To: design team
Subject: kick-off, robotic laser cutting cell

Small firms that trim formed sheet parts keep asking us for a cell in which a robot arm cuts one part while a person loads the next. Each cell is built to order for one customer, about 60 a year. It is a middle-priced product. Management wants the arm to be ours, so that spares and service stay with us.

**Work**
- Two stations, each for 100 kg of fixture and part. Changeover within 5 s.
- Each station takes flat work up to 600 × 380 mm, and a second fixture for parts up to 420 × 350 mm that can be set by hand up to 25° either way.
- Parts rest no higher than 900 mm above the floor.
- The nozzle leans up to 30° for bevels and follows height errors of ±7 mm.
- Cuts within ±0.2 mm.
- The arm carries 25 kg on an ISO 9409-1-50-4-M6 flange, so that customers can fit other tools.

**Site**
- The customer provides a laser-tight room with an interlocked loading door, a 3 kW laser with a QBH fibre (bend radius 200 mm or more), nitrogen at 20 bar, cooling water and a dust collector.
- Fume is to be drawn off at 0.5 m/s at the cut.
- Supply is 400 V three-phase, fused at 20 A.
- Floors are uneven. Anchors are M20.
- Arm and stations travel ready aligned on a lorry bed 2.4 m wide. The whole cell weighs 3,000 kg at most.
- Electrics to IEC 60204-1, guards to ISO 13857.

**Our shop**
We are machine builders with welding, sheet metal and machining, and a foundry nearby. We can't grind gear teeth or cut hypoid gears, and bores above about 120 mm come out up to a tenth loose. Plan round both.

**Design reasoning**

**Two stations, one arm**

The person and the beam have to be kept apart, so I start with the changeover. Two fixed tables beside the arm need no drive, but the arm then swings towards the loader every second part, and the loader walks between two doors. Shuttle tables need an empty third bay. With the 380 and 350 mm fixtures side by side a bay is about 0.8 m, so three make 2.4 m before there is any frame, and the lorry bed is full. A turntable keeps cutting on one side and loading on the other. I take a disc of Ø2,000 × 20 with a shield across the middle.

Each half gets a box table, 680 × 425, with twelve Ø28 holes for the customer's own fixtures, and beside it a cradle between two cheeks that swings ±30° and is clamped by screws.

Arm and table stand on one welded platform, 2,320 wide, so their alignment survives the journey. Its beams are 120 × 220 × 5 hollow section. The two pads stand 2 mm above the deck and are faced and reamed after welding. Eight hollow M36 screws level the frame round its M20 anchors. The platform ends 165 mm beyond the table's axis, so the loader's feet go under the rim. The cabinet stands apart, because beside the table it would pass 2.4 m.

The farthest corner of the arm-side box top is 1.82 m from J1. With the nozzle upright there, the wrist centre is 1.56 m out from J2 and 0.35 m above it, or 1.60 m away. Links of 840 and √(890² + 215²) = 916 mm reach 1.756 m.

**Turning the table and holding it**

A ring gear would need teeth we can't grind, and its backlash would show at the rim. Instead a cycloidal reducer, 161:1 with a 2.5 kW motor, sits inside a Ø486 slewing bearing. Reducer and slewing bearing each have their own centre, so bolting both to the table would make them fight. A torque arm with a pin and a sliding bronze shoe, 135 mm out, passes on the torque and leaves each its own centre. At the 3,000 N m peak the shoe pushes with 3,000 / 0.135 = 22 kN, which both bearings also carry as side load.

With 100 kg on each box the turning energy at 70°/s is about 390 J. On the cradles, farther out, it is about 430 J, which means 580 kg m². At 1,200 N m the table is then up to speed in 0.59 s. Half a turn takes 180/70 + 0.59 = 3.2 s, and two 25 mm strokes of the lock at 100 mm/s add 0.5 s.

The reducer doesn't set the station; a Ø29.97 pin does, 320 mm from the axis. Its seat is slotted along the radius, so only two flats meet the pin. Shock absorbers of 680 J catch an overrun: 430 J, plus 135 J from the drive at rated torque. At peak torque the drive would add about 340 J and pass their rating, so near the stations the amplifier holds it to the rated 1,200 N m.

**The arm's joints**

I take 25 kg centred 118 mm in front of the flange, and links estimated at 100 kg.

- J1 has no weight to hold. Stretched out it turns about 210 kg m², which 980 N m speeds up at 4.7 rad/s².
- J2 holds 480 + 790 = 1,270 N m against 1,380 rated. Its motor gives 14.3 × 119 = 1,700.
- J3 holds about 440 N m against 530.
- J4 has 80 N m, and 25 kg set 0.2 m off its axis needs 49. Its bearing allows 580 N m of tilt and carries about 280 at rest with the load at the flange, or 310 with it 118 mm in front, so acceleration is limited.
- J5 has 51 N m, which is 25 kg at 208 mm. That sets the 118 mm above, less a few millimetres for the wrist's own weight.
- J6 has 33 N m, or 25 kg at 134 mm off its axis.

J1, J2 and J3 use cycloidal reducers. J1's is hollow for the cables and is driven by a spur pair, bought ground. For J4 a hypoid set would be compact, but we can't cut one, so a belt drives a hollow strain-wave unit. J5 has a belt and a strain-wave unit too. J6 is driven through bought mitre gears on the J5 axis.

Our large bores are loose, and the pin holes of bought reducers don't match ours closely. So at J2, J4 and the table a pilot centres the joint, one diamond dowel only clocks it, and friction carries the torque. At J2, 14 M12 × 55 kN × 0.1 × 55 mm = 4,200 N m, against a peak of 3,060.

**Light, gas and water to the nozzle**

Letting the whole arm follow the sheet would move over 100 kg for each ripple. A ball-screw slide moves only the optics, by ±8.5 mm. Lenses and the lower cover glass sit in drawers, so the glass changes without disturbing the beam.

The mitre gears leave no way through the wrist, so the head's hoses and cables run outside in a Ø34 link sleeve. A spring retractor with 400 mm of stroke takes up its slack, and a swivel 160 mm from the J6 axis lets it follow. The fibre leaves the sleeve and arches over the forearm on a springy rod, to about 2,430 mm above the floor. The price is that the controller must keep J5 above -15° and the head within 90° of upright.

**What we make, and how**

At 60 a year a foundry pattern pays. Milled from solid, the upper arm would start as a block of 195 kg to leave about 30. Foot and pedestal are cast iron; turret and upper arm are ductile iron. Elbow, J4 housing, forearm and fork are A356, since each kilogram at the elbow costs J2 8 N m. All are sand-cast with draft, cored, and milled at their seats and openings. Most plates are laser-cut S235, frames are sawn tube, and most of the head is milled or turned from 6061. The large sheets come off the laser with raw edges, which we break before assembly. Motors, reducers, bearings, gears, optics and switchgear are bought.

The platform is welded, machined and painted first. Table drive, lock and table follow, then the arm from the foot outward, the head, the blower and the cabinet. Covered windows in the deck reach the cables. The table's motor goes in with its pedestal, so the table must be lifted off to change it.

**Check against the brief**

- Changeover: 3.7 s for the table alone. The arm must first rise clear of the shield and then return, so the 5 s are to be tested.
- Load of 100 kg a station: not shown yet. On one cradle alone it tilts the bearing with about 710 N m, a couple of 1.7 kN across the 414 mm race. The maker's rating has to be set against that and the shoe's 22 kN. The outer cheek stands 0.47 m beyond the table's frame, so the disc's sag there is to be measured.
- Loading while cutting: missed as drawn. The shield's top is 1,060 mm above the floor, so the space above and round it must be closed against laser light, and the loader needs a light curtain. The brief promises only a room with a door, so the curtain and a fixed screen closing onto the shield must come with the cell; the screen will limit the fixtures' height. How it seals against the turning shield, and how far from the table the curtain must stand for the table to stop in time, have to be worked out.
- Part sizes: met by the fixtures, 680 × 425 flat and a 476 × 390 cradle plate, ±30°. Whether the forearm clears the hood at the cradle's near edge is to be tested. Resting heights are 795 and 808 mm, and 884 at the raised edge of a 350 mm part tilted 25°, under the 900 allowed.
- Lean of 30°: partly missed. In the open the sleeve's swivel allows 38° over flat work, but the hoses that loop below it may touch at about 30°. Leaning towards the shield, the head meets it within about 50 mm of a full-size part's rear edge. Some wrist poses are also barred by sleeve and fibre. The box table must stand farther from the shield, by a distance to be worked out with that screen, with a narrower low housing between it and the disc's edge, and the hose loops need a guide that holds them up. Both must then be tried at 30° all round.
- Height following: met, ±8.5 mm; ±7 at a 30° lean needs 7 / cos 30° = 8.1.
- ±0.2 mm: likely to be missed. With the pin's tilt the lock's play is ±0.04 at 320 mm, or ±0.1 at the farthest box corner; the arm's share is unmeasured, but one arc minute of lost motion, usual for a cycloidal reducer, is ±0.26 mm at 1.82 m from J1. The joints' errors have to be added up and encoders on the outputs of J1 to J3 worked out, then tested.
- Payload of 25 kg: not shown yet. At rest, with its centre on the flange's axis and up to about 110 mm out, J2 passes by only 8% on estimated links. Off the axis it must sit closer in, or J5 is overloaded. The link masses need weighing; above about 114 kg in all, the links must be lightened.
- Fibre radius of 200 mm: to be tested through the permitted poses.
- Gas at 20 bar: to be pressure-tested.
- Fume: missed. An estimated 1,900 m³/h draws 0.5 m/s only to about 0.3 m from the hood, and the box table starts 0.47 m away. So the cell must come with a suction hood at each fixture, which meets the blower on the arm's side; its flow has to be worked out, and it may crowd the head.
- Supply: met, 9 kW or 13 A of the 20 A fused.
- Floor and anchors: partly missed. The platform's screws level it and pass M20, though their travel has to be checked against the customer's floor. The cabinet stand has Ø12 anchor holes and no levelling, so it needs larger feet that take M20 and can be levelled.
- Lorry: met, 2,334 mm of 2,400 over the earthing stud.
- Mass: about 2,700 kg estimated, which leaves 300 kg for the screen, curtain and hoods; to be weighed.
- Standards: the isolator is 610 mm above the floor, where 600 to 1,900 is asked, and the fan wheel lies 100 mm behind slots of 10 and 12 mm, the least allowed for 12. The stop circuit has two channels and is to be tested.
- Cost: not costed. Before release it has to be worked out, missing parts included, and held against a middle price.

The model that follows doesn't yet have the screen, the curtain, the suction hoods, the box table's new place with its narrower housing, the hose guide, the encoders on the outputs of J1 to J3, or the stand's larger feet. We can't release it without the first three, which protect people, nor before the head reaches your 30°.

design.py (build123d, millimetres) builds the pieces and their assembly, and ends with product, the parts list, where each made piece names the folder of its shop programs. Its other words: bodies: what moves as one, the first standing still; joins: how the copies of a body hold; joints: a tree, each at 0 in the pose drawn; stops: copies that meet at the end of a range; couples: gears, screws, belts and cables; springs: their two ends; cables: drawn only; order: each copy with the way it comes from, and how far; show: about six seconds of the product at work; stands: false if it is held, hung or bolted down; mounted: what a wall, door or bench holds; carries: the load of its use; yearly: how many are made in a year; spec: the ratings, loads, sizes and flows of such a product; drives: what moves each axis; tools: tool points with their payload. Part 1 of 6:

FILE: design.py
"""Robotic laser cutting cell: six-axis arm with cutting head, two-station turntable, fume blower and cabinet."""
import math
from bisect import bisect
from collections import namedtuple
from functools import cache
from itertools import accumulate

from build123d import *


V = Vector
O, X, Y, Z = V(0, 0, 0), V(1, 0, 0), V(0, 1, 0), V(0, 0, 1)
CUT = Mode.SUBTRACT
SIDES = (1, -1)


def frame(at, out):
    """The plane of a face at a point, with its normal out of the metal."""
    return Plane(at, Y if abs(out.X) > 0.9 else X, out)


def ring(at, axis, pcd, count, start=0):
    return [frame(at, axis).from_local_coords(V(pcd / 2, 0).rotate(Axis.Z, start + k * 360 / count)) for k in range(count)]


def corners(at, axis, w, h):
    return [frame(at, axis).from_local_coords((a * w / 2, b * h / 2)) for a in SIDES for b in SIDES]


def located(at, points):
    return [Plane(at).from_local_coords(point) for point in points]


Dowels = namedtuple("Dowels", "d length points tight slip kind")


def dowels(d, length, *points, kind="ISO2338"):
    """ISO 2338 or diamond pins, each tight in one piece and sliding in the other."""
    return Dowels(d, length, points, d - TIGHT, d + FIT / 2, kind)


# ---- Fasteners and fits
HEAD = {3: (5.5, 2.5), 4: (7, 3), 5: (8.5, 4), 6: (10, 5), 8: (13, 6), 10: (16, 8), 12: (18, 10), 16: (24, 14)}  # ISO 4762: head, key
HEX_NUT = {6: (10, 5.2), 16: (24, 14.8), 40: (50, 7)}  # ISO 4032, and a gland's lock nut: across flats, height
CLEAR = {3: 3.4, 4: 4.5, 5: 5.5, 6: 6.6, 8: 9, 10: 11, 12: 13.5, 16: 17.5}
COUNTERBORE = {3: 6.5, 4: 8, 5: 10, 6: 11, 8: 15, 10: 18, 12: 20, 16: 26}
PITCH = {3: 0.5, 4: 0.7, 5: 0.8, 6: 1, 8: 1.25, 10: 1.5, 12: 1.75, 16: 2, 20: 2.5}
SUNK_D, SUNK_H = 22.4, 6.2  # ISO 10642 M10 head
FIT, RUN, LEAD = 0.04, 0.1, 0.6  # play of a pilot, play inside a bought unit, lead-in chamfer
WIDE_FIT = 0.1  # play of a pilot in a seat too wide for the boring head
TIGHT = 0.02  # a seat that holds a bearing or a dowel is so much smaller
DIAMOND, DIAMOND_FLANK, DIAMOND_UNDER = "diamond dowel pin", 30, 0.01  # on a bought unit it clocks what a pilot or a round dowel centres; its head is g6
DIAMOND_HEAD = {4: (0.8, 5), 5: (0.8, 7), 6: (1, 8), 12: (2, 12)}  # by diameter: width of its two lands, height
DIAMOND_NECK = (1.2, 0.3)  # width and depth of the grinding undercut between head and shank
KEY = {11: (4, 1.5), 12: (4, 1.5), 14: (5, 2), 45: (8, 2)}  # parallel keys by shaft: width, height above the shaft
KEY_L, PILOT = 11, 2  # length of those keys; depth of a shallow pilot
MARK_D, MARK_H = 3, 2  # each of the arm's axes has two drilled marks that line up at its zero
GREASE_THREAD, GREASE_DEPTH, GREASE_WAY = 8, 10, 6.8

# ---- Bought drives
Servo = namedtuple("Servo", "frame length pilot pcd screw flange shaft reach key")
SERVO_130 = Servo(130, 225, 110, 145, 8, 14, 24, 50, 8)
SERVO_J2 = SERVO_130._replace(length=245)
SERVO_100 = Servo(100, 175, 95, 115, 8, 12, 19, 45, 6)
SERVO_80 = Servo(80, 98, 70, 90, 5, 8, 14, 25, 0)
SERVO_60 = Servo(60, 118, 50, 70, 4, 7, 14, 28, 0)
SERVO_SLIDE = Servo(60, 105, 50, 70, 4, 7, 11, 28, 0)
PILOT_H, FLAT = 3, 0.5
# Cycloidal reducers; z = 0 is the seat of the case's flange, the output looks up.
Cycloid = namedtuple("Cycloid", "flange thick pilot back top pcd count carrier out_pcd out_screw out_places motor")
RV_125 = Cycloid(221, 22, 186, 42, 38, 204, 18, 150, 110, 12, 16, 73)
RV_60 = Cycloid(183, 19, 152, 36, 34, 168, 12, 122, 96, 10, 14, 64)
RV_HOLLOW = Cycloid(250, 22, 214, 28, 44, 233, 12, 196, 172, 10, 8, 0)
CASE_SCREW, OUT_COUNT, CRANKS, PINS = 8, 8, 2, 40
# At J2 and on the table 14 screws of 55 kN hold 4200 N m at a friction of 0.1; the other two places are pin holes, and one takes the dowel
CARRIER_DOWELS = dowels(12, 24, X * RV_125.out_pcd / 2, kind=DIAMOND)
SLEEVE_D, SLEEVE_BORE, SLEEVE_PILOT, SLEEVE_TOP, SLEEVE_PCD = 90, 60, 65, 52, 79
SEAL_LAND, INPUT_SEAL, SLEEVE_LOW = 4, (SLEEVE_D, 110, 8), 2 - RV_HOLLOW.back  # J1 is sealed below too, round its carrier and its input sleeve
# Strain-wave units with their crossed roller bearing; z = 0 is the flange's seat, the output looks up.
Wave = namedtuple("Wave", "flange z0 z1 pilot back front pcd count screw out face out_pcd out_screw shaft bore tail")
WAVE_32 = Wave(142, -20, 0, 120, -24, 56, 131, 12, 6, 104, 69, 84, 8, 45, 36, -69)
WAVE_25 = Wave(107, -10, 0, 86, -13, 15, 96, 8, 5, 58, 19, 42, 5, 14, 0, -28)
WAVE_20 = Wave(90, 0, 18, 72, -8, 28, 81, 8, 4, 62, 32, 50, 4, 12, 0, -27)
BELT_PITCH, BELT_W, BELT_T, PULLEY_W = 5, 9, 1.8, 13  # HTD 5M
BELT_SLOT = 5  # a belt's motor slides so far in its slots
J4_TEETH, J5_TEETH, J6_TEETH = (30, 40), (18, 24), (18, 18)
MITRE_M, MITRE_Z, MITRE_FACE, MITRE_BACK, MITRE_HUB = 2, 26, 10, 38, 22
THIN_BEARING, SHAFT_BEARING, SHAFT_SEAL = (80, 100, 10), (12, 24, 6), (12, 21, 7)  # 6816, 6901

# ---- Platform
DECK, DECK_T, PAD_T, SHOE_T = 240, 12, 32, 8
PAD_TOP = DECK + 2  # the pads of arm and table stand proud, and are faced and reamed after welding
BEAM_W, BEAM_H, BEAM_WALL, BEAM_R, CAP_T = 120, 220, 5, 10, 4
FRONT, REAR, HALF_W = -1870, 1040, 1160
NOSE, NOSE_HALF, NOSE_T = -1990, 810, 6
CROSS_X = (-1340, -880, -260, 260, REAR - BEAM_W / 2 - CAP_T)
BEARER_Y = 310
INNER_HALF = HALF_W - BEAM_W
SIDE_L, CROSS_L = REAR - FRONT - 2 * CAP_T, 2 * INNER_HALF
FRONT_L = INNER_HALF - BEARER_Y - BEAM_W / 2
BEARER_L = CROSS_X[0] - BEAM_W / 2 - NOSE - NOSE_T
BEAM_Z = SHOE_T + BEAM_H / 2
DUCT_D, DUCT_Z, SIDE_DUCTS = 25, 190, (-1130, -1090, -1050, -1010, -1170)  # cable holes through the side beams
CONDUIT_D, CONDUIT_BORE, CONDUIT_HOLE, CONDUIT_OUT = 60.3, 54.5, 60.5, 10  # two tubes lead the cables through the cross beams and the closed bays, from window to window
CONDUITS = [(CROSS_X[a] - BEAM_W / 2 - CONDUIT_OUT, CROSS_X[b] + BEAM_W / 2 + CONDUIT_OUT) for a, b in ((0, 0), (1, 3))]
DECK_OUTLETS = [V(440, 25), V(440, -25), V(-990, 230), V(-1240, 300), V(-1240, -300)]  # a hand reaches each from a window
CLIP, CLIP_STUD, CLIP_EYE = (16, 16, 14), 8, 8  # they hold the leads that run on the deck
CLIPS = [V(x, DECK_OUTLETS[k].Y, DECK) for outlets, row in (((2,), (-800, -600)), ((3, 4), (-1440, -1580))) for k in outlets for x in row]
BLOCK, BLOCK_T = 100, 25  # tapped blocks in the frame's corners level and lift it
JACK_D, JACK_PITCH, JACK_BORE, JACK_FOOT, JACK_H, JACK_HEX = 36, 2, 22, 60, 50, (27, 14)  # an M20 anchor, which belongs to the floor, passes each levelling screw; the pads are then grouted
FLOOR_PAD, PAD_TURNS, ANCHOR, ACCESS_D = 220, (270, 0, 270, 0, 180, 90, 180, 90), V(55, 55), 50
CORNER, CORNER_Y = (BEAM_W + BLOCK) / 2, INNER_HALF - BLOCK / 2
JACKS = [V(x, s * CORNER_Y) for x in (FRONT + CAP_T + BEAM_W / 2 + CORNER, CROSS_X[1] + CORNER, CROSS_X[3] - CORNER, CROSS_X[4] - CORNER) for s in SIDES]
FLOOR_PADS = [at - ANCHOR.rotate(Axis.Z, turn) for at, turn in zip(JACKS, PAD_TURNS)]
LIFT_THREAD, LIFTS = 20, [V(x, s * CORNER_Y) for x in (CROSS_X[0] - CORNER, CROSS_X[3] + CORNER) for s in SIDES]  # for the rigger's swivel eyes of 2.3 t; each carries 1 t at most
ACCESS_HOLES = JACKS + LIFTS  # plugged holes in the deck let drill, socket and eyes down to the blocks
ARM_PAD_W, ARM_PAD_L = CROSS_X[3] - CROSS_X[2] - BEAM_W, 440
# Covered windows let a hand at the table's motor and at the cables under the deck
SERVICE_WINDOW, SERVICE_COVER, SERVICE_SCREWS = (200, 130), (236, 166, 4), (218, 148)
SERVICE = [(V(NOSE, 100, BEAM_Z), -X), (V(-1110, 0, DECK), Z), (V(-1090, -930, DECK), Z), (V(440, 240, DECK), Z)]

# ---- Turntable: its origin is on the floor, on its axis
TABLE = V(-1825, 0, 0)
DISC_D, DISC_FLATS, DISC_TOP, DISC_T = 2000, 1700, 510, 20
DISC_EYE, DISC_EYES = 16, corners(O, Z, 500, 1600)  # plugged threads for lifting eyes
TABLE_PAD_U, TABLE_PAD_W = (-145, CROSS_X[0] - BEAM_W / 2 - TABLE.X), 2 * BEARER_Y - BEAM_W
PEDESTAL_H, PEDESTAL_BASE, PEDESTAL_BOLTS, PEDESTAL_T = 114, (284, 524), (190, 430), 24
PEDESTAL_WAIST, PEDESTAL_DOWELS = 118, dowels(12, 24, *(Y * s * PEDESTAL_BOLTS[1] / 2 for s in SIDES))
SLEW_BORE, SLEW_RACE, SLEW_D, SLEW_H, SLEW_STEP, SLEW_PCD, SLEW_BOLTS = 342, 414, 486, 50, 6, (372, 460), 12
SLEW_Z, SLEW_SPIGOT = PAD_TOP + PEDESTAL_H, (SLEW_BORE - WIDE_FIT, 316)
HUB_Z, HUB_T, HUB_D, HUB_HOLE = SLEW_Z + SLEW_H + SLEW_STEP - PILOT, 20, 500, 190
RAIL, RAIL_WALL, RAIL_R, RAIL_AT, RAIL_L, OUTRIGGER_L = 60, 6, 9, 112, 1400, 350
RAIL_Z = HUB_Z + HUB_T + RAIL / 2
NUT_BAR = (25, 15)  # tapped flat bar inside the rails and the shield's sill
DISC_SCREWS = [V(s * RAIL_AT, y, DISC_TOP) for s in SIDES for y in (-640, -260, 260, 640)]
TORQUE_T, TORQUE_R, TORQUE_W, TORQUE_HUB, TORQUE_FLATS, TORQUE_PILOT = 16, 135, 64, 170, 140, 4
DRIVE_PIN, PIN_JOURNAL, PIN_HEAD, SHOE, SHOE_H = 32, 46, (54, 4), 60, 20  # a through screw draws the journal's shoulder onto the arm with 100 kN, so the pin can't rock
SHOE_W = SHOE - 0.1  # so that it slides in the hub plate's slot without fitting
PIN_WASHER = (40, 17, 6)  # DIN 7349
LOCK_U, LOCK_D, LOCK_STROKE, LOCK_L = 320, 30, 25, 135
GUIDE_D, GUIDE_FLANGE, GUIDE_PCD, GUIDE_H, GUIDE_T = 56, 130, 108, 140, 16
GUIDE_DOWELS = dowels(8, 24, *(Y * s * GUIDE_PCD / 2 for s in SIDES))
SEAT_D, SEAT_H, SEAT_PCD = 76, 25, 56
SEAT_SLOT, SEAT_SLOT_R, SEAT_LEAD = (LOCK_D + 4, LOCK_D), 14, 2  # the slot lies along the table's radius, so only its two flats meet the pin
CYLINDER, CYLINDER_H, CYLINDER_BOLTS, ROD_D, VALVE = 52, 66, 40, 16, (60, 28, 24)
DOG_AT, DOG_D, DOG_L, DOG_HIT, OVERRUN = V(-RAIL_AT, 430), 50, 110, 100, 12  # the dog is met 100 above the deck
DOG_OUT = DOG_AT.normalized()
DOG_PAST = DOG_OUT.cross(Z)  # the way of the dog when it overruns either station
POST, DAMPER_D, DAMPER_BODY, DAMPER_ROD, DAMPER_OUT = (80, 70, 140), 45, 120, 75, 6
BRUSH_R, BRUSH_TURN, BRUSH_H, BRUSH_SCREWS = 275, 35, 130, 40  # an earthing brush bridges the slewing bearing, for the nozzle's sensor
SWITCH_D, SWITCH_NOSE, SWITCH_TAIL, SWITCH_GAP = 18, 25, 30, 5
SWITCH_BRACKET, SWITCH_BRACKET_T = (44, 120, 50), 5
SHIELD_L, SHIELD_H, SHIELD_TUBE, SHIELD_WALL, SHIELD_R, SHIELD_T = 1960, 550, 40, 4, 6, 2
SHIELD_POST_L, SHIELD_SKIN = SHIELD_H - 2 * SHIELD_TUBE, (SHIELD_L - 8, SHIELD_H - 8, SHIELD_T, 3)
SHIELD_SCREWS, SILL_BAR_L = (-850, -575, -300, 300, 575, 850), 1900
# One station; the other is turned by half a turn
BOX_AT, BOX_W, BOX_L, BOX_H, BOX_T, BOX_TOP_T = V(-352, 345), 425, 680, 285, 6, 12
BOX_WINDOW, GRID_D, GRID_PITCH, GRID_SHIFT = (580, 232), 28, (120, 145), V(-12, 45)
LOW_W, LOW_L, LOW_H, LOW_T = 274, 410, 150, 3
LOW_AT = V(BOX_AT.X - BOX_W / 2 - LOW_W / 2, 335)
BAR_L, BAR_W, BAR_T, BAR_PITCH = 240, 30, 12, 180
BARS = [at + Y * s * (length / 2 - t - BAR_W / 2) for at, length, t in ((BOX_AT, BOX_L, BOX_T), (LOW_AT, LOW_L, LOW_T)) for s in SIDES]
CHEEK_W, CHEEK_T, PIVOT_H, CHEEK_GAP, CHEEK_BOLTS = 230, 40, 318, 500, 160
PIVOT = V(-610, -395, DISC_TOP + PIVOT_H)
PIN_D, PIN_BORE, BUSH_D, EAR_T, CLAMP_R, TILT = 60, 48, 65, 12, 88, 30
CRADLE_W, CRADLE_T, CRADLE_DROP, NEST, NEST_R = 390, 15, 40, (270, 430, 20), 25
NEST_SCREWS = (200, 340)

# ---- Arm
FOOT_AT, FOOT_DOWELS = Z * PAD_TOP, dowels(12, 24, *(V(100, 150) * s for s in SIDES))
J2 = FOOT_AT + V(-75, 0, 425)
UPPER_L, J4_UP, FORE_L, WRIST_L = 840, 215, 890, 90
J3 = J2 + Z * UPPER_L
J5 = J3 + V(-FORE_L, 0, J4_UP)
J6 = J5 - X * WRIST_L
FOOT_W, FOOT_T, FOOT_BOLTS, FOOT_H, FOOT_R, FOOT_WALL, FOOT_SEAT = 343, 25, 280, 258, (144, 137), 11, 222
PORT_X, PORT_W, PORT_H, PORT_Z, PORT_WINDOW, PORT_SCREWS = 196, 184, 192, 105, (126, 110), (146, 126)
PORT_T, SOCKET_D, SOCKET_AT = 6, 36, [V(0, s * 36, -28) for s in SIDES]
BATTERY, BATTERY_Z = (76, 38, 62), 28
TURRET_AT = FOOT_AT + Z * (FOOT_SEAT + RV_HOLLOW.top - 4)
TURRET_R, TURRET_H, GEAR_ROOM = 140, 60, (154, 42)
GEAR_M, PINION_Z, WHEEL_Z, GEAR_W, GEAR_AT, BACKLASH = 2, 24, 72, 20, 12, 0.08  # they run at 9.7 m/s, so their flanks are ground; each tooth is thinned by BACKLASH
J1_MOTOR_TURN = -30
J1_MOTOR = V(GEAR_M * (PINION_Z + WHEEL_Z) / 2, 0).rotate(Axis.Z, J1_MOTOR_TURN)
J1_STOP = V(148, 50).rotate(Axis.Z, J1_MOTOR_TURN)  # a screw's head under the turret meets a steel finger on the foot at 172 degrees
FINGER_W, FINGER_T, FINGER_ROOT, FINGER_TIP, FINGER_Z, FINGER_SCREWS = 44, 25, 32, 20, (40, 156, FOOT_H + 1), (60, 120)
STOP_PAD, STOP_CHEEK, STOP_DRAFT, STOP_PLAY = (151, 112, 148), (32, 30), 1.1, 1
TUBE_D, TUBE_BORE, TUBE_L, TUBE_SEAL_H = 55, 48, 130, 8
J1_BOLT_TURN = J1_MOTOR_TURN + 180 / OUT_COUNT  # the pinion stands between two of the output screws
SHOULDER = J2 - TURRET_AT
J2_SEAT, COWL_Y, COWL_D = 118, 22, 180
SHOULDER_PROFILE = [(0, COWL_Y), (101, COWL_Y), (116, 52), (122, 90), (120, J2_SEAT), (0, J2_SEAT)]
ARM_IN, ARM_OUT, ARM_MID, ARM_WALL, ARM_FLOOR = 150, 262, 206, 7, 178
ARM_PILOT, ARM_SPOT, ARM_SPOT_D = 6, 172, 20  # depth of the reducers' pilots, and the spot faces of their screws
UPPER_ROWS = [(s, -w, w, y0, y1, n, ARM_MID) for s, w, y0, y1, n in (
    (-116, 116, 155, 257, 5), (20, 113, 155, 257, 5), (115, 84, 153, 257, 4.5), (215, 65, 152, 257, 4.5), (420, 62, 152, 256, 4.5),
    (650, 62, 152, 255, 4.5), (745, 78, 154, 255, 4.5), (825, 98, 155, 256, 5), (940, 100, 155, 256, 5))]
HATCH_D, HATCH_BOSS, HATCH_PCD, HATCH_T = 136, 170, 152, 6
GLAND_D, GLAND_BORE, GLANDS = 25, 18.5, [V(0, ARM_IN - 2, s) for s in (222, 580)]  # the upper one lies outside the elbow's sweep
SPLIT, J3_SEAT = -114, 122
RING_R, LOBE_HALF, LOBE_LOW, PAN_DEPTH, PAN_WALL = 94, 64, -42, 38, 8
ELBOW_ROWS = [(SPLIT - 6, 30, 128, -114, 196, (4, 6), 0), (-84, 44, 127.3, -110, 160, (4.5, 6), 0), (-45, 50, 126.5, -108, 124, (5, 6), 0), (-8, 52, 125.8, -106, 107, 6, 0),
              (105, 52.2, 125.6, -105, 105, 6, 0)]
RING_AT = V(SPLIT, 0, J4_UP)
J4_SEAT, J4_BELT, J4_PILOT, J4_GAP = 44, 150, 3, 2  # the forearm turns J4_GAP clear of the housing
RING_L = J4_SEAT + WAVE_32.face - J4_PILOT - J4_GAP
RING_DOWELS = dowels(6, 14, *(RING_AT + Y * s * 84 for s in SIDES))
RING_PLUGS, PLUG_SPOT = [V(SPLIT - 82, y, z) for y, z in ((-87, 235), (-60, 116), (-60, 48))], 16  # plugged holes for the user's equipment
J4_MOTOR = RING_AT - Z * J4_BELT
J4_ROOM, J4_PLATE, J4_PLATE_SCREWS = (88, 102), (84, 128, 6), (68, 110)
BELT_WINDOW, BELT_COVER_R, BELT_COVER_T = (80, 0, 255), 66, 3  # the J4 belt is set and changed from behind
Guard = namedtuple("Guard", "d bore collar length")  # a tube that keeps the cables off the fast hollow shaft of J4
J4_GUARD, GUARD_COLLAR = Guard(34, 30, 68, 156), 2
RING_SCREWS = [RING_AT + V(0, 82, 0).rotate(Axis.X, a) for a in (-30, 30, 90, 150, 210)] + [V(SPLIT, s * 54, z) for s in SIDES for z in (65, -42)]
RING_SCREW_GRIP = 66
PANEL_AT, PANEL_W, PANEL_H, PANEL_LEG, PANEL_T = V(-92, -92, 0), 76, 236, 26, 5
PANEL_SOCKETS = [V(-22, 0, -22), V(4, 0, -22), V(8, 0, 72)]
ROOT = J3 + RING_AT - X * (RING_L + J4_GAP)
FORK_BACK, FORK_HALF, FORK_R, SLOT_HALF, SLOT_BACK, FORK_FLOOR = 250, 78, 62, 46, 100, 62
TUBE_END = J5.X + FORK_BACK - ROOT.X
FORE_ROWS = [(TUBE_END + 6, -62, 62, -66, 66, 2.4, 0), (-330, -64, 64, -68, 68, 2.6, 0), (-200, -67, 67, -71, 71, 2.9, 0), (-70, -69, 69, -72, 72, 2.8, 0), (6, -71, 71, -71, 71, 2.1, 0)]
FORE_WALL, FORE_FLANGE, FORK_SCREWS, FORK_DOWEL = 7, 14, (136, 116), V(0, 38, 59)
ROOT_HOLE, ROOT_SPOT, ROOT_STOCK, J4_WASHER = 62, 107, 2, (21, 8.4, 4)  # the root's flange is back-faced through its hole, and hard washers keep the casting under 110 MPa
J4_DOWELS = dowels(6, 16, Y * WAVE_32.out_pcd / 2, kind=DIAMOND)
FORK_WAIST, FORK_HIGH = (90, 57), 69
J5_BELT, J6_BELT, MOTOR_WINDOW = 140, 205, (107, 238, 33)
PLUG_ROOM = (32, 48, 30)  # beside each window, for the angled plug of the motor that ends there
MOTOR_PLATE, MOTOR_PLATE_SCREWS = (62, 94, 5), (44, 82)
COVER_T, COVER_WALL, COVER_SCREWS = 18, 3.5, [(x, s * z) for x, z in ((72, 45), (216, 57)) for s in SIDES]
PULLEY_Y = 77
WRIST_HALF, WRIST_FRONT, WRIST_R, WRIST_BORE, WRIST_WALL, TRUNNION_PCD = 45, 48, 46, 62, 37, 71
MITRE_ROOM, OIL_PLUG = 58, V(-22, 0, WRIST_R)  # the mitre gears run in 40 ml of gear oil
FLANGE_D, FLANGE_T, FLANGE_PCD, FLANGE_BORE = 63, 10, 50, 31.5  # ISO 9409-1-50-4-M6
FLANGE_SPIGOT, OUTPUT_DOWEL = (38, 3), dowels(4, 10, -X * WAVE_20.out_pcd / 2, kind=DIAMOND)  # they centre and clock the flange on the J6 reducer

# ---- Cutting head: its origin is the middle of the tool flange
MOUNT_D, MOUNT_L, MOUNT_SCREWS = 80, 26, (30, 58)
BRACKET_T, BRACKET_Y, BRACKET_Z = 10, (-116, 41), (-76, 72)
BRACKET_FACE = -MOUNT_L - BRACKET_T
BRACKET_DOWELS = dowels(5, 24, *(Z * s * MOUNT_SCREWS[1] / 2 for s in SIDES))
BRACKET_ROUND, BRACKET_DIAMOND = BRACKET_DOWELS._replace(points=BRACKET_DOWELS.points[:1]), BRACKET_DOWELS._replace(points=BRACKET_DOWELS.points[1:], kind=DIAMOND)
BRACKET_SUNK = (BRACKET_DOWELS.length + BRACKET_T) / 2
BEAM = V(-92, -88, 0)
STROKE, SCREW_LEAD = 8.5, 4
GUIDE_RAIL, RUNNER, RUNNER_SCREWS, RAIL_SCREWS = (15, 10, 140), (32, 16, 58), 25, (-60, -20, 20, 60)  # size 15 miniature rail
RAIL_DOWELS = dowels(4, 12, *(V(0, BEAM.Y - GUIDE_RAIL[0] / 2 - 2, s * 50) for s in SIDES))  # the rail is set against them
CARRIAGE_T, CARRIAGE_H, CARRIAGE_ARM = 8, 96, 30
CARRIAGE_FACE = BRACKET_FACE - RUNNER[1] - CARRIAGE_T
SLIDE_L, SLIDE_W, SLIDE_Z, SLIDE_WALL, SLIDE_ROOM, LID_T = 90, 82, (-76, 62), 10, (64, -62, 48), 2
NUT, NUT_SCREWS, LID_SCREWS = (34, 24, 50), 22, (71, 124)
SPINDLE_D, JOURNAL_D, COUPLING = 10, 8, (25, 22, 48)
SUPPORT, SUPPORT_SPIGOT, SUPPORT_SCREWS = (40, 23), (28, 12), 30  # the ball screw's fixed bearing
SHUTTER = (72, 32, 5)  # it is bonded to the carriage and covers the housing's slot
BODY_W, BODY_D, BODY_Z, BODY_SCREWS, BEAM_D = 70, 64, (-130, 66), (54, 36), 25
BODY_DOWELS = dowels(4, 14, *(Y * s * BODY_SCREWS[0] / 2 for s in SIDES))
COLD_AT, COLD_PLATE, COLD_SCREWS, WATER_PORTS = V(BODY_D / 2, 0, -90), (66, 76, 10), (54, 60), [V(0, s * 10, -20) for s in SIDES]
WATER_D, PUSH_IN = 6, (12, 12)  # the cooling hoses and their ports
PREAMP_AT, PREAMP, PREAMP_SCREWS = V(0, BODY_W / 2, -114), (40, 28, 18), [V(s * 14, 0, -4) for s in SIDES]
SEAL_H, SQUEEZE, SPIGOT = 3, 0.5, 18
CORD, GROOVE_W, GROOVE_H, GAS_WAY = 2, 2.6, 1.5, 14  # O-rings, squeezed by a quarter
COLLIMATOR_Z, FOCUS_Z, GLASS_Z, TIP_Z = 42, -72, -104, -223
COLLIMATOR_F, FOCUS_F, SILICA = 100, 150, 1.45  # focal lengths and refractive index; both domes face the parallel beam
DRAWER, DRAWER_R, DRAWER_FRONT, DRAWER_SCREWS = (48, 14, 51.5), 6.5, (60, 30, 6), (50, 22)
DRAWER_LEAD, DRAWER_CORD = 2.1, 1.5  # the lead-in of each drawer's pocket holds its O-ring
LENS, LOWER_GLASS, UPPER_GLASS = (30, 6), (27.9, 4.1), (24.9, 1.5)
LENS_EDGE, LENS_WAY, LENS_RING, LENS_PITCH = 4, 27, (32, 27.5, 3), 0.75  # the ring is M32 x 0.75
GLASS_SEAL, GLASS_SQUEEZE = (34, 23), 0.35  # pressed into the drawer, it keeps the lower glass in
BARREL_FLANGE, BARREL_T, BARREL_PCD, UPPER_BARREL, LOWER_BARREL = 63, 8, 53, (44, 60), (44, 68)
CERAMIC_D, CERAMIC_H, NOZZLE_H, NUT_THREAD = 19.5, 12, 19, 27
GAS_AT, GAS_THREAD, FIBRE_THREAD = V(0, -BODY_W / 2, -121), 10, 30
QBH_NOSE, QBH_D, QBH_L, QBH_BOOT, QBH_PORTS = 16, 24, 88, 16, (24, 44)  # the rigid, water-cooled end of the fibre

# ---- Process sleeve and fibre
# The sleeve is of links that open sideways and stop at a radius of 200. A fitting locks it and its hoses at the deck and at the head, a clamp holds it on the J2 axis, and a retractor keeps it taut
# Nothing holds it on the forearm. Its links twist and are smooth outside, so it winds round the fork as J4 and J6 turn; the retractor pays out the length, and a swivel on the head's bracket follows its slope
HOSE_D, HOSE_OUTLET, SLEEVE_FITTING, BRACKET_EAR, EAR_END = 34, V(400, 440), (32, 26, 10), 48, 130
SWIVEL_FOOT, SWIVEL_LIP, SWIVEL_EYE, SWIVEL_SHANK, SWIVEL_SHOULDER = (36, BRACKET_EAR, 20), 6, (44, 18), 12, 16
SWIVEL_PEG, SWIVEL_PEG_Y, SWIVEL_SWING = (4, 9), -54, 90  # a peg in a slot of the foot keeps the eye in and ends its swing
SWIVEL_AT, SWIVEL_SCREWS = V(SWIVEL_FOOT[2] / 2 - MOUNT_L, 160), [V(SWIVEL_FOOT[2] / 2, -42, s * 15) for s in SIDES]  # the eye circles outside the fork's corners
DECK_FITTING, DECK_HOLE = (40, SLEEVE_FITTING[1], 20), 40.5  # the fibre's plug passes this hole and the lock nut before the fitting is closed round it
FIBRE_D, WHIP_D, WHIP_SOCKET, WHIP_AT = 8, 4, (10, 25), V(-MOUNT_L - BRACKET_T / 2, -104, BRACKET_Z[1])  # a springy glass-fibre whip holds the fibre in an arch over the forearm
Clamp = namedtuple("Clamp", "long wide high screws bores rib")  # two shells to DIN 3015; bores are (place, diameter)
HOSE_CLAMP, FIBRE_CLAMP, CLAMP_BITE, CLAMP_SUNK = Clamp(30, 71, 58, 52, ((0, HOSE_D),), 1.5), Clamp(30, 48, 32, 33, ((4, FIBRE_D), (-4, WHIP_D)), 0), 0.3, 7
RETRACTOR_D, RETRACTOR_ENDS, RETRACTOR_SLOPE, RETRACTOR_SKEW = 56, (-428, 132), 25, -12
RETRACTOR_FOOT, RETRACTOR_HANG, RETRACTOR_SCREWS = (84, 24, 12), 36, [X * s * 32 for s in SIDES]
SLIDER_D, SLIDER_L, SLIDER_AT, RETRACTOR_PULL = 50, 24, RETRACTOR_ENDS[0] + 6, 400
SPRING_D, SPRING_WIRE, SPRING_TURNS, SPRING_FITTED, SPRING_FREE = 46, 2.6, 36, 520, 710  # it pulls the sleeve back with 30 to 93 N
HANGER_PAD, HANGER_SEAT = (94, 100), V(SPLIT - 47, LOBE_HALF + 0.5, 36)  # a milled pad on the far side of the J4 housing
HANGER_T, HANGER_FOOT, HANGER_SWEEP, HANGER_TIP = 5, 64, (20, 80), (88, 68)  # its plate is swept forward, clear of the upper arm
HANGER, HANGER_SCREWS = Pos(-152, HANGER_SEAT.Y, 70) * Rot(0, 180 + RETRACTOR_SLOPE, 0), [V(s * 20, 0, z) for z in (26, 52) for s in SIDES]
RETRACTOR_SEAT = Pos(36, 220, 0) * Rot(0, 0, RETRACTOR_SKEW)

# ---- Fume blower: its origin is the middle of its underside
BLOWER = V(-660, 120, 550)
BLOWER_D, BLOWER_W, BLOWER_H, BLOWER_T, BLOWER_R, BOW = 270, 480, 440, 3, 6, 36
BLOWER_FLOOR, CLINCH_HOLE = 8, 6.4
SLATS, SLAT_W, SLAT_IN, RIM_H, BAFFLE_X = 13, 26, 13, 22, -68
STUB_D, STUB_L, STUB_T, STUB_AT, STUB_RING = 186, 130, 1.5, V(29, 0, 106), 200
# The wheel gives 900 Pa at 1900 m3/h, which is 10 m/s in the stubs; the grilles take 500 Pa of it. It lies 100 or more behind their slots, as ISO 13857 asks for slots up to 12
FAN_D, FAN_W, FAN_Z, FAN_EYE, FAN_SHEET, FAN_BLADES, FAN_BLADE, FAN_HUB = 280, 87, 245, 186, 2, 7, (114, 72, -35), (40, 23)
INLET_GRILLE, STUB_GRILLE, GRILLE_WEB = (296, 10), (STUB_D - 6, 12), 3
CONE_D, CONE_FLANGE, CONE_L, CONE_T = 300, 320, 103, 1.5
FAN_PLATE, FAN_PCD, FAN_SCREWS, FAN_WASHER = 330, 308, 100, (20, 5.3, 3)
FAN_MOTOR, FAN_ROTOR, FAN_BOX, FAN_SHAFT, FAN_SHOULDER = (130, 100), (70, 20, 80), (60, 60, 25), 14, (18, 16)  # the motor stands outside the fume
COLUMN, COLUMN_WALL, COLUMN_T, COLUMN_BOLTS, MOUNT_BOLTS, MOUNT = 90, 4, 6, 140, 180, (30, 20)
COLUMN_L = BLOWER.Z - MOUNT[1] - DECK - 2 * COLUMN_T

# ---- Cabinet and stand: their origins are the middles of their undersides
STAND = V(-1155, -1440, 0)
STAND_W, STAND_D, STAND_H, STAND_TUBE, STAND_WALL, STAND_LOW, STAND_FOOT, STAND_T = 640, 440, 430, 40, 2, 150, 100, 8
GUSSET, CABINET_BOLTS = 90, (510, 310)
CABINET = STAND + Z * STAND_H
CAB_W, CAB_D, CAB_H, CAB_T, CAB_FLOOR, DOOR_D, DOOR_GAP = 590, 400, 470, 2, 4, 19, 1
CAB_FRONT = -CAB_D / 2 + DOOR_D + DOOR_GAP
STOP_AT, STOP_HOLE = V(228, -CAB_D / 2, 384), 22.5
HINGE, HINGE_Z, DOOR_SWING = V(CAB_W / 2 + 6, CAB_FRONT - DOOR_GAP / 2), (80, 390), 210
ISOLATOR_AT, ISOLATOR = V(CAB_W / 2 - CAB_T, -60, 180), (64, 85, 80)  # its handle is outside the right wall, at a height to IEC 60204-1
ESCUTCHEON, ISOLATOR_SCREWS, ISOLATOR_SHAFT = (64, 64, 6), (48, 48), (6, 20)  # four screws through handle and wall hold it against turning
MODE_AT, MODE_KEY = ISOLATOR_AT - Y * 70, (3, 12.7)  # the teach and auto key, in a notched hole to IEC 60947-5-1
CAB_GLANDS = [V(x - CABINET.X, 70) for x in SIDE_DUCTS] + [V(ISOLATOR_AT.X - ISOLATOR[2] / 2, ISOLATOR_AT.Y)]
RELEASE_GLAND, *SIGNAL_GLANDS = (V(x, 70) for x in range(-90, -241, -30))
CAB_FAN, CAB_FAN_AT, CAB_FAN_SCREWS = 120, V(CAB_W / 2 - CAB_T, -60, 340), 105
VENT_AT, VENT_D, FILTER, FILTER_MAT = V(-130, -70), 112, (125, 125, 12), (116, 8)
DOOR_SEAL = (8, 2, 25, 1)  # a P section: its bulb, the thickness and depth of its foot, its squeeze
CATCH_AT, CATCH, CATCH_SCREWS = V(-200, CAB_FRONT + 16, CAB_FLOOR), (44, 16, 56), [X * s * 14 for s in SIDES]
CHASSIS, CHASSIS_Z, CHASSIS_POSTS, POST_L = (550, 420, 5), 240, (520, 396), 14
CHASSIS_FACE = CAB_D / 2 - POST_L - CHASSIS[2]
Unit = namedtuple("Unit", "x z w h deep")
UNITS = {"Servo amplifier": Unit(-80, 325, 330, 160, 150), "Auxiliary amplifier": Unit(135, 325, 70, 160, 150), "Processor": Unit(215, 325, 60, 160, 130),
         "Mains filter": Unit(-246, 130, 50, 120, 80), "First contactor": Unit(-196, 130, 45, 85, 90), "Second contactor": Unit(-149, 130, 45, 85, 90), "Blower breaker": Unit(-102, 130, 45, 85, 80),
         "Branch breaker": Unit(-60, 130, 36, 85, 80), "Power supply": Unit(-9, 130, 60, 120, 115), "Safety relay": Unit(54, 130, 60, 100, 110),
         "Height controller": Unit(232, 130, 36, 120, 110)}
UNIT_LUG = 14
BOARD, BOARD_HOLES, BOARD_AT, BOARD_POST = (120, 80, 1.6), (110, 70), V(148, CHASSIS_FACE, 130), 12
BOARD_R, BOARD_PLUG_X, BOARD_PLUG_Y = 3, (-40, -14, 14, 40), -28


# ---- Features; each works on the piece that is being built


def turned(profile, at=O, axis=Z, mode=Mode.ADD, blend=()):
    """Revolves (radius, height) points; blend lists (index, radius) of rounded corners."""
    face = frame(at, axis)
    with BuildSketch(Plane(face.origin, face.x_dir, -face.y_dir)) as half:
        Polygon(*profile, align=None)
        for k, r in blend:
            fillet(half.vertices().sort_by_distance(profile[k])[0], r)
    revolve(half.sketch, Axis(at, axis), mode=mode)


def sleeve(d, bore, z0, z1, at=O, axis=Z, mode=Mode.ADD):
    turned([(bore / 2, z0), (d / 2, z0), (d / 2, z1), (bore / 2, z1)], at, axis, mode)


def pad(at, out, w, h, high, r=0, mode=Mode.ADD, taper=0, turn=0):
    with BuildSketch(frame(at, out)) as plan:
        RectangleRounded(w, h, r, rotation=turn) if r else Rectangle(w, h, rotation=turn)
    extrude(plan.sketch, high, mode=mode, taper=taper)


def pocket(at, out, w, h, deep, r=0):
    pad(at, out, w, h, -deep, r, CUT)


def drill(points, out, d, deep):
    with Locations(*[frame(p, out) for p in points]):
        Cylinder(d / 2, deep, align=(Align.CENTER, Align.CENTER, Align.MAX), mode=CUT)


def seat(at, out, *steps):
    """A stepped bore of (diameter, depth) steps, with a lead-in."""
    profile, top = [(0, 0), (steps[0][0] / 2 + LEAD, 0)], -LEAD
    for d, deep in steps:
        profile, top = profile + [(d / 2, top), (d / 2, -deep)], -deep
    turned(profile + [(0, top)], at, out, CUT)


def counterbore(points, out, screw, sunk, deep):
    drill(points, out, COUNTERBORE[screw], sunk)
    drill(points, out, CLEAR[screw], deep)


def dowel_holes(pins, at, out, tight=False, deep=None):
    drill([at + point for point in pins.points], out, pins.tight if tight else pins.slip, deep or pins.length / 2 + 2 * (not tight))


def grease_ports(points, out, deep):
    drill(points, out, GREASE_THREAD, GREASE_DEPTH)
    drill(points, out, GREASE_WAY, deep)


def zero_mark(at, out):
    turned([(0, 1), (MARK_D / 2, 1), (MARK_D / 2, -MARK_H), (0, -MARK_H - 0.3 * MARK_D)], at, out, CUT)


def key_on(d, z0, z1, play=0, mode=Mode.ADD):
    """A parallel key on the -x side of a shaft, or the keyway for it."""
    wide, high = KEY[d]
    pad(V(-d / 2, 0, z0), Z, 2 * high + 10 * play, wide + play, z1 - z0, mode=mode)


def round_inside(p, r):
    """Rounds all inside corners, as a pattern maker does."""
    def hollow(edge):
        at = edge.position_at(0.5)
        normals = [face.normal_at(at) for face in p.faces() if edge in face.edges()]
        return len(normals) == 2 and normals[0].dot(normals[1]) < 0.98 and p.part.is_inside(at + (normals[0] - normals[1]).normalized() * 0.3)
    fillet(p.edges().filter_by(hollow), r)


def flange(at, out, up, length, t, r, high):
    """A square bend of sheet that leaves the flat at the point at, on the outer face, and its leg, high over that face."""
    with BuildSketch(Plane(at, out, out.cross(up))) as cut:
        with Locations((0, r + t)):
            Circle(r + t)
            Circle(r, mode=CUT)
        Rectangle(r + t, r + t, align=Align.MIN, mode=Mode.INTERSECT)
        with Locations((r, r + t)):
            Rectangle(t, high - r - t, align=Align.MIN)
    extrude(cut.sketch, length / 2, both=True)


def folded(at, up, w, h, t, r, high, sides):
    """A sheet w x h overall on its outer face at, with legs on the sides named: 1, -1 across w; 2, -2 across h."""
    face, bend = frame(at, up), r + t
    x0, x1, y0, y1 = (s * (size / 2 - bend * (s * k in sides)) for k, size in ((1, w), (2, h)) for s in (-1, 1))
    middle = face.from_local_coords(((x0 + x1) / 2, (y0 + y1) / 2))
    pad(middle, up, x1 - x0, y1 - y0, t)
    for side in sides:
        way, reach, length = (face.x_dir, x1 - x0, y1 - y0) if abs(side) == 1 else (face.y_dir, y1 - y0, x1 - x0)
        way = way * math.copysign(1, side)
        flange(middle + way * reach / 2, way, up, length, t, r, high)


def box_tube(w, h, wall, r, length):
    """Along x about the origin: w along y, h along z."""
    pad(-X * length / 2, X, w, h, length, r)
    pad(-X * length / 2, X, w - 2 * wall, h - 2 * wall, length, r - wall, CUT)


def spur_teeth(teeth, z0, z1):
    """Cuts involute gaps of 20 degrees; a tooth stands on +x."""
    pitch = GEAR_M * teeth / 2
    base, root, tip = pitch * math.cos(math.radians(20)), pitch - 1.25 * GEAR_M, pitch + 1.2 * GEAR_M
    involute = lambda r: math.tan(math.acos(base / r)) - math.acos(base / r)
    half = lambda r: (math.pi * GEAR_M + 2 * BACKLASH) / (4 * pitch) + involute(max(r, base)) - involute(pitch)
    radii = [max(root, base) + (tip - max(root, base)) * k / 4 for k in range(5)]
    flanks = [[(r * math.cos(half(r)), s * r * math.sin(half(r))) for r in radii] for s in SIDES]
    feet = [(root * math.cos(half(root)), s * root * math.sin(half(root))) for s in SIDES]
    with BuildSketch() as gap:
        with BuildLine():
            Spline(*flanks[0])
            Spline(*flanks[1])
            Line(flanks[0][-1], flanks[1][-1])
            Polyline(flanks[0][0], *(feet if root < base else []), flanks[1][0])
        make_face()
    with BuildSketch(Plane.XY.offset(z0)) as gaps:
        with PolarLocations(0, teeth, 180 / teeth):
            add(gap.sketch)
    extrude(gaps.sketch, z1 - z0, dir=Z, mode=CUT)

# ---- Lofted bodies


def outline(x, y0, y1, z0, z1, n, mid, slope, side):
    """The outline across X at x: y0 to y1 wide at height mid, z0 to z1 high. n: 2 an ellipse, 3 full, 6 nearly square; (above, below) if they differ. Both halves lean in from mid by slope, the draft."""
    y, half, edges = (y0 + y1) / 2, (y1 - y0) / 2, []
    for high, power in zip((z1 - mid, z0 - mid), n if isinstance(n, tuple) else (n, n)):
        if abs(high) < 1e-6:
            edges.append(Edge.make_line((x, y1, mid), (x, y0, mid)))
            continue
        lean = min(slope * abs(high), 0.6 * half)
        turns = [k * math.pi / 400 for k in range(401)]
        rise = [abs(math.sin(t)) ** (2 / power) if 0 < k < 400 else 0 for k, t in enumerate(turns)]
        fine = [Vector(x, y + (half - lean * r) * math.copysign(abs(math.cos(t)) ** (2 / power), math.cos(t)), mid + high * r) for t, r in zip(turns, rise)]
        run = [0, *accumulate((b - a).length for a, b in zip(fine, fine[1:]))]
        spots = [(bisect(run, s := run[-1] * k / 12) - 1, s) for k in range(1, 12)]
        points = [fine[0], *(fine[i] + (fine[i + 1] - fine[i]) * ((s - run[i]) / (run[i + 1] - run[i])) for i, s in spots), fine[-1]]
        ways = [Vector(0, -lean, way * high).normalized() * (run[-1] / 12) for way in (1, -1)]
        edges.append(Edge.make_spline(points, ways, parameters=list(range(13)), scale=False))
    return Wire([edges[side < 0], Edge.make_line((x, y0, mid), (x, y1, mid))] if side else edges)


def rounded(s, depth, how):
    """Rows that close the end s over depth: a "dome", a barrel about "y" or "z" (which narrows at its tip, for draft), or "flat" with an edge of that radius."""
    x, y0, y1, z0, z1, n, mid = s
    y, out = (y0 + y1) / 2, []
    for f in (0.12, 0.2, 0.3, 0.4, 0.5, 0.6, 0.7, 0.8, 0.87, 0.93, 0.97, 0.99, 1):
        fy, fz = {"dome": (f, f), "y": (1 - 0.06 * math.sqrt(1 - f * f), f), "z": (f, 1 - (1 - f) ** 4 * 1.3), "flat": (1, 1)}[how]
        edge = abs(depth) * (1 - f) * (how == "flat")
        out.append((x + depth * (1 - math.sqrt(1 - f * f)), y + (y0 - y) * fy + edge, y + (y1 - y) * fy - edge, mid + (z0 - mid) * fz + edge, mid + (z1 - mid) * fz - edge, n, mid))
    return out


def even(rows):
    """Rows at even steps, on curves that pass through the given ones and never overshoot them: a loft through uneven sections bulges."""
    flat = [(*r[:5], *(r[5] if isinstance(r[5], tuple) else (r[5], r[5])), r[6]) for r in rows]
    steps = [math.hypot(b[0] - a[0], max(abs(v - u) for u, v in zip(a[1:5], b[1:5]))) for a, b in zip(flat, flat[1:])]
    rates = [[(v - u) / h for u, v in zip(a, b)] for a, b, h in zip(flat, flat[1:], steps)]
    slopes = [rates[0], *([2 * p * q / (p + q) if p * q > 0 else 0 for p, q in zip(a, b)] for a, b in zip(rates, rates[1:])), rates[-1]]
    out, count = [], min(max(round(sum(steps) / 15), 20), 40)
    for i in range(count):
        s, k = i * sum(steps) / (count - 1), 0
        while k < len(steps) - 1 and s > steps[k]:
            s, k = s - steps[k], k + 1
        t, h = s / steps[k], steps[k]
        r = [(1 + 2 * t) * (1 - t) ** 2 * a + t * (1 - t) ** 2 * h * p + t * t * (3 - 2 * t) * b + t * t * (t - 1) * h * q for a, b, p, q in zip(flat[k], flat[k + 1], slopes[k], slopes[k + 1])]
        out.append((*r[:5], (r[5], r[6]), r[7]))
    return out


def laid(rows, wall, start, end, past):
    rows = [(*r[:5], r[5] if len(r) > 5 else 2.5, r[6] if len(r) > 6 else (r[3] + r[4]) / 2) for r in rows]
    if wall:
        slope = lambda k, i: (rows[min(k + 1, len(rows) - 1)][i] - rows[max(k - 1, 0)][i]) / (rows[min(k + 1, len(rows) - 1)][0] - rows[max(k - 1, 0)][0])
        rows = [(r[0], *(r[i] + wall * math.hypot(1, slope(k, i)) * (1 if i % 2 else -1) for i in range(1, 5)), *r[5:]) for k, r in enumerate(rows)]
    for way, how in ((1, start), (-1, end)):
        first, rest = (rows[0], rows[1:]) if way > 0 else (rows[-1], rows[-2::-1])
        first = (first[0] + way * (wall if how else -past * bool(wall)), *first[1:])
        rows = ((rounded(first, way * max(how[0] - wall, 1), how[1]) if how else [first]) + rest)[::way]
    return even(rows)


def body(rows, wall=0.0, start=None, end=None, side=0, past=1.0, draft=1.5, at=Plane.XY):
    """A smooth solid along X through rows (x, y0, y1, z0, z1, n, mid); n and mid may be left off; mid = z0 (a flat bottom) is for solid bodies with square or dome ends only.
    start, end: (depth, "dome", "y", "z" or "flat") closes that end inside the first or last x, round or with an edge radius, and the next row lies further in than depth; None cuts it square and leaves it open.
    With wall: the room inside, which runs past an open end. side: 1 or -1 gives only what lies above or below mid; a room then reaches 1 past it, so that a half shell is the one less the other. at: where X, Y and Z lie."""
    rows = [(*r[:6], r[6] - side * bool(wall)) for r in laid(rows, wall, start, end, past)]
    near = [(rows[max(k - 1, 0)], rows[min(k + 1, len(rows) - 1)]) for k in range(len(rows))]
    steep = [min(math.hypot(1, max(abs(b[1] - a[1]), abs(b[2] - a[2])) / (b[0] - a[0])), 4) for a, b in near]
    return Solid.make_loft([at * outline(*r, math.tan(math.radians(draft)) * s, side) for r, s in zip(rows, steep)])


# ---- Standard parts


def hex_socket(z, key, deep):
    with BuildSketch(Plane.XY.offset(z)) as socket:
        RegularPolygon(key / 2, 6, major_radius=False)
    extrude(socket.sketch, -deep, mode=CUT)


@cache
def make_screw(kind, d, length):
    head, key = HEAD[d]
    tip = [(0, -length), (0.4 * d, -length), (d / 2, 0.1 * d - length)]
    with BuildPart() as p:
        if kind == "ISO4762":
            turned(tip + [(d / 2, 0), (head / 2, 0), (head / 2, 0.9 * d), (head / 2 - 0.1 * d, d), (0, d)])
            hex_socket(d, key, 0.55 * d)
        elif kind == "ISO7380":
            turned(tip + [(d / 2, 0), (0.95 * d, 0), (0.95 * d, 0.08 * d), (0.75 * d, 0.35 * d), (0.42 * d, 0.55 * d), (0, 0.55 * d)])
            hex_socket(0.55 * d, 0.6 * d, 0.35 * d)
        elif kind == "ISO10642":
            turned(tip + [(d / 2, -SUNK_H), (SUNK_D / 2, 0), (0, 0)])
            hex_socket(0, 0.6 * d, 0.44 * d)
        else:
            turned(tip + [(d / 2, 0), (0, 0)])
            hex_socket(0, d / 2, 0.4 * d)
    return p.part


@cache
def make_ring(d, bore, high):
    """Washers, bushes, stand-offs and plain glasses."""
    with BuildPart() as p:
        sleeve(d, bore, 0, high)
    return p.part


@cache
def make_o_ring(bore):
    with BuildPart() as p:
        Torus((bore + CORD) / 2, CORD / 2)
    return p.part


@cache
def make_nut(d):
    flats, high = HEX_NUT[d]
    with BuildPart() as p:
        with BuildSketch():
            RegularPolygon(flats / 2, 6, major_radius=False)
            Circle(d / 2, mode=CUT)
        extrude(amount=high)
    return p.part


@cache
def make_dowel(d, length):
    with BuildPart() as p:
        turned([(0, 0), (0.4 * d, 0), (d / 2, 0.1 * d), (d / 2, length - 0.1 * d), (0.4 * d, length), (0, length)])
    return p.part


@cache
def make_diamond_dowel(d, length):
    """Its round shank is pressed in with x toward the pilot or the round dowel, so that the head's lands bear only across that line."""
    land, high = DIAMOND_HEAD[d]
    side = [(land / 2, -d / 2), ((land + d * math.tan(math.radians(DIAMOND_FLANK))) / 2, 0), (land / 2, d / 2)]
    with BuildPart() as p:
        add(make_dowel(d, length))
        sleeve(2 * d, d - DIAMOND_UNDER, length - high, length, mode=CUT)
        sleeve(2 * d, d - 2 * DIAMOND_NECK[1], length - high, length - high + DIAMOND_NECK[0], mode=CUT)
        with BuildSketch(Plane.XY.offset(length)):
            Circle(d)
            Polygon(*side, *[(-x, -y) for x, y in side], align=None, mode=CUT)
        extrude(amount=-high, mode=CUT)
    return p.part


def shaft_seal(shaft, bore, high):
    """The section of a lip seal; its open side looks up."""
    r, rim = shaft / 2, bore / 2
    return [(r + 1, 0), (rim + RUN, 0), (rim + RUN, high), (rim - 1.2, high), (rim - 1.2, 1.5), (r + 2.2, 1.5), (r + 1.6, high - 1), (r + 0.6, high - 1), (r - 0.2, high - 2.5)]


@cache
def make_race(bore, d, wide, outer):
    """A ball bearing's ring; the inner one carries the row of balls."""
    r = (bore + d) / 4 + (RUN / 2 if outer else 0)
    rim, ball = (d if outer else bore) / 2, (d - bore) / 10
    with BuildPart() as p:
        turned([(rim, 0), (r, 0), (r, wide / 2 - ball), (r + ball, wide / 2), (r, wide / 2 + ball), (r, wide), (rim, wide)])
    return p.part


@cache
def make_gland(d, bore, thread):
    """A cable gland or round socket; its thread points down."""
    with BuildPart() as p:
        with BuildSketch():
            RegularPolygon(d / 2 + 2, 6, major_radius=False)
        extrude(amount=0.2 * d)
        turned([(0, -thread), (d / 2, -thread), (d / 2, 0.2 * d), (d / 2 + 1.5, 0.2 * d), (d / 2 + 1.5, 0.6 * d), (d / 2 - 2, 0.8 * d), (0, 0.8 * d)])
        sleeve(bore, 0, -thread, d, mode=CUT)
    return p.part


# ---- Servo motors: the flange's face is z = 0, the shaft points up


def motor_holes(m, at=O, axis=Z, turn=0):
    return ring(at, axis, m.pcd, 4, 45 + turn)


def motor_socket(m):
    """The middle of the face of the socket for power, brake and encoder."""
    return V(0, 0.48 * m.frame, -0.91 * m.length)


def shaft_end(m, z0, z1, play=0, mode=Mode.ADD):
    """The motor's shaft with its key, or a bore with a keyway for it."""
    sleeve(m.shaft + play, 0, z0, z1, mode=mode)
    pad(V(m.shaft / 2, 0, z0), Z, 0.75 * m.key + 6 * play, m.key + play, z1 - z0, mode=mode)


@cache
def make_stator(m):
    end = -0.62 * m.length
    with BuildPart() as p:
        pad(O, Z, m.frame, m.frame, -m.flange, 0.08 * m.frame)
        with BuildSketch():
            RegularPolygon(m.frame / 2, 8, major_radius=False, rotation=22.5)
        extrude(amount=end)
        sleeve(m.pilot - FIT, 0, 0, PILOT_H)
        sleeve(0.56 * m.frame + 1, 0, end + 8, -m.flange - 4, mode=CUT)
        sleeve(m.shaft + 4 + RUN, 0, end, PILOT_H, mode=CUT)
        drill(motor_holes(m), Z, CLEAR[m.screw], m.flange)
    return p.part


@cache
def make_rotor(m):
    with BuildPart() as p:
        sleeve(m.shaft + 4, 0, -0.82 * m.length, PILOT_H - 1)
        sleeve(0.56 * m.frame, 0, 8 + RUN - 0.62 * m.length, -m.flange - 4 - RUN)
        sleeve(0.7 * m.frame, 0, -0.7 * m.length, -0.67 * m.length)  # brake disc
        sleeve(8, 0, -0.9 * m.length, -0.82 * m.length)
        sleeve(0.5 * m.frame, 0, -0.9 * m.length, 1.5 - 0.9 * m.length)  # code disc
        sleeve(m.shaft, 0, 0, m.reach)
        if m.key:
            shaft_end(m, 8, m.reach - 3)
        else:
            pad(V(m.shaft - FLAT, 0, 6), Z, m.shaft, m.shaft, m.reach, mode=CUT)
            key_on(m.shaft, m.reach - 1 - KEY_L, m.reach - 1)
    return p.part


@cache
def make_brake(m):
    with BuildPart() as p:
        with BuildSketch(Plane.XY.offset(-0.62 * m.length)):
            RegularPolygon(m.frame / 2 - 1, 8, major_radius=False, rotation=22.5)
        extrude(amount=-0.2 * m.length)
        sleeve(0.7 * m.frame + 4, 0, -0.7 * m.length - 0.3, -0.67 * m.length + 0.3, mode=CUT)
        sleeve(m.shaft + 6, 0, -m.length, 0, mode=CUT)
    return p.part


@cache
def make_encoder(m):
    r, top = 0.4 * m.frame, -0.82 * m.length
    with BuildPart() as p:
        turned([(0, -m.length), (r, -m.length), (r, top), (r - 3, top), (r - 3, 3 - m.length), (0, 3 - m.length)], blend=[(1, 4)])
        sleeve(0.14 * m.length, 0, -0.08 * m.frame - 2, 0, motor_socket(m), Y)
    return p.part


# ---- Cycloidal reducers


def cycloid_band(c):
    """Between these heights the discs run."""
    return (-9, 11) if c.motor else (-6, 14)


def crank_places(c):
    return ring(O, Z, 0.62 * c.carrier if c.motor else 0.73 * c.carrier, CRANKS)


def post_places(c):
    return ring(O, Z, 0.62 * c.carrier if c.motor else 0.73 * c.carrier, CRANKS, 90)


def output_holes(c, at, axis):
    """The places on the output's circle, less the two over the cranks, where the larger unit has its pin holes."""
    return [hole for hole in ring(at, axis, c.out_pcd, c.out_places, 360 / c.out_places) if (hole - at).cross(X).length > 1]


def case_ends(c):
    """The case's back and front; the hollow unit's carrier stands out at both for its lip seals, and is closed under the cranks."""
    return (0 if c.motor else SEAL_LAND) - c.back, c.thick + 7


def main_bearing_z(c):
    return cycloid_band(c)[0] - 13, cycloid_band(c)[1] + 1


@cache
def make_cycloid_case(c):
    low, high = cycloid_band(c)
    pins, (back, front) = c.pilot - 14, case_ends(c)
    with BuildPart() as p:
        turned([(c.carrier / 2 + RUN, back), (c.pilot / 2 - LEAD, back), ((c.pilot - WIDE_FIT) / 2, back + LEAD), ((c.pilot - WIDE_FIT) / 2, 0), (c.flange / 2, 0),
                (c.flange / 2, c.thick), (c.pilot / 2, c.thick), (c.pilot / 2, front), (c.carrier / 2 + RUN, front)])
        sleeve(c.carrier + 8, 0, low - 13, high + 13, mode=CUT)
        with BuildSketch(Plane.XY.offset(low)):
            Circle(max(pins, c.carrier + 8) / 2)
            with PolarLocations(max(pins, c.carrier + 8) / 2, PINS):
                Circle(2.5, mode=CUT)
        extrude(amount=high - low, mode=CUT)
        drill(ring(Z * c.thick, Z, c.pcd, c.count, 15), Z, CLEAR[CASE_SCREW], c.thick)
    return p.part


@cache
def make_main_bearing(c):
    return make_ring(c.carrier + 8 - RUN, c.carrier - 8, 12)


@cache
def make_cycloid_carrier(c):
    low, high = cycloid_band(c)
    with BuildPart() as p:
        sleeve(c.carrier - WIDE_FIT, 0, -c.back + (10 if c.motor else 0), c.top)
        sleeve(c.carrier + 1, c.carrier - 8, low - 13, high + 13, mode=CUT)
        sleeve(c.carrier + 1, 0, low, high, mode=CUT)
        for at in post_places(c):
            sleeve(26, 0, low, high, at)
        drill([at + Z * (high + 8) for at in crank_places(c)], Z, 18, high + 8 - case_ends(c)[0])
        if c.motor:
            sleeve(18 + RUN, 0, -c.back, high + 6, mode=CUT)
            sleeve(38 + RUN, 0, -c.back, low - 6, mode=CUT)
            sleeve(26 + RUN, 0, high + 2 - RUN, high + 6, mode=CUT)
            drill(output_holes(c, Z * c.top, Z), Z, c.out_screw, 22)
        else:
            sleeve(SLEEVE_D + RUN, 0, -c.back, c.top, mode=CUT)
            sleeve(SLEEVE_D + 6 + RUN, 0, 26 - RUN, 32 + RUN, mode=CUT)
        if c == RV_125:
            drill(ring(Z * c.top, Z, c.out_pcd, 2), Z, CARRIER_DOWELS.slip, CARRIER_DOWELS.length / 2 + 2)
    return p.part


@cache
def make_hollow_carrier(c):
    with BuildPart() as p:
        add(make_cycloid_carrier(c))
        for at in ring(O, Z, c.out_pcd, OUT_COUNT, 22.5):
            sleeve(15, 0, *cycloid_band(c), at)
        drill(ring(Z * c.top, Z, c.out_pcd, OUT_COUNT, 22.5), Z, CLEAR[c.out_screw], c.top + c.back)
        sleeve(INPUT_SEAL[1], 0, -c.back, SLEEVE_LOW + INPUT_SEAL[2], mode=CUT)
    return p.part


@cache
def make_cycloid_disc(c):
    r, lobes = max(c.pilot - 14, c.carrier + 8) / 2 - 3.7, PINS - 1
    with BuildPart() as p:
        with BuildSketch():
            with BuildLine():
                Spline(*[V(r + (1, 0, -1, 0)[k % 4], 0).rotate(Axis.Z, k * 90 / lobes) for k in range(4 * lobes)], periodic=True)
            make_face()
            Circle(18 if c.motor else SLEEVE_D / 2 + 4, mode=CUT)
            with Locations(*crank_places(c)):
                Circle(14, mode=CUT)
            with Locations(*post_places(c)):
                Circle(16, mode=CUT)
            if not c.motor:
                with PolarLocations(c.out_pcd / 2, OUT_COUNT, 22.5):
                    Circle(9.5, mode=CUT)
        extrude(amount=9.8)
    return p.part


@cache
def make_lip_seal(c):
    r, z = (c.carrier - WIDE_FIT) / 2, case_ends(c)[1]
    with BuildPart() as p:
        turned([(r, z + 1), (r + 3, z + 1), (r + 6, z), (r + 7, z), (r + 3, z + 2), (r, z + 2)])
    return p.part


@cache
def make_crank(c):
    low, high = cycloid_band(c)
    with BuildPart() as p:
        sleeve(18, 0, case_ends(c)[0], high + 8)
        sleeve(28, 0, low, high)
        if c.motor:
            sleeve(2 * crank_places(c)[0].length - 39, 0, -c.back, 9 - c.back)  # spur wheel of the first stage
    return p.part


@cache
def make_input_gear(c, m):
    low, high = cycloid_band(c)
    with BuildPart() as p:
        sleeve(38, 0, 10 - c.motor, low - 6 - RUN)
        sleeve(18, 0, low - 7, high + 2)
        sleeve(26, 0, high + 2, high + 6 - RUN)
        shaft_end(m, 10 - c.motor, m.reach + 1 - c.motor, FIT, CUT)
    return p.part


def make_input_sleeve():
    with BuildPart() as p:
        sleeve(SLEEVE_D, SLEEVE_BORE, SLEEVE_LOW, SLEEVE_TOP)
        sleeve(SLEEVE_D + 6, SLEEVE_BORE, 26, 32)
        sleeve(SLEEVE_PILOT, SLEEVE_BORE, SLEEVE_TOP, SLEEVE_TOP + 3)
        drill(ring(Z * SLEEVE_TOP, Z, SLEEVE_PCD, 6), Z, 5, 13)
    return p.part


# ---- Strain-wave units


def wave_race(w, play):
    r, z = w.out / 2 + play, w.front - 6
    return [(r, z - 4), (r + 4, z), (r, z + 4)]


def wave_holes(w, z):
    return ring(Z * z, Z, w.pcd, w.count, 180 / w.count)
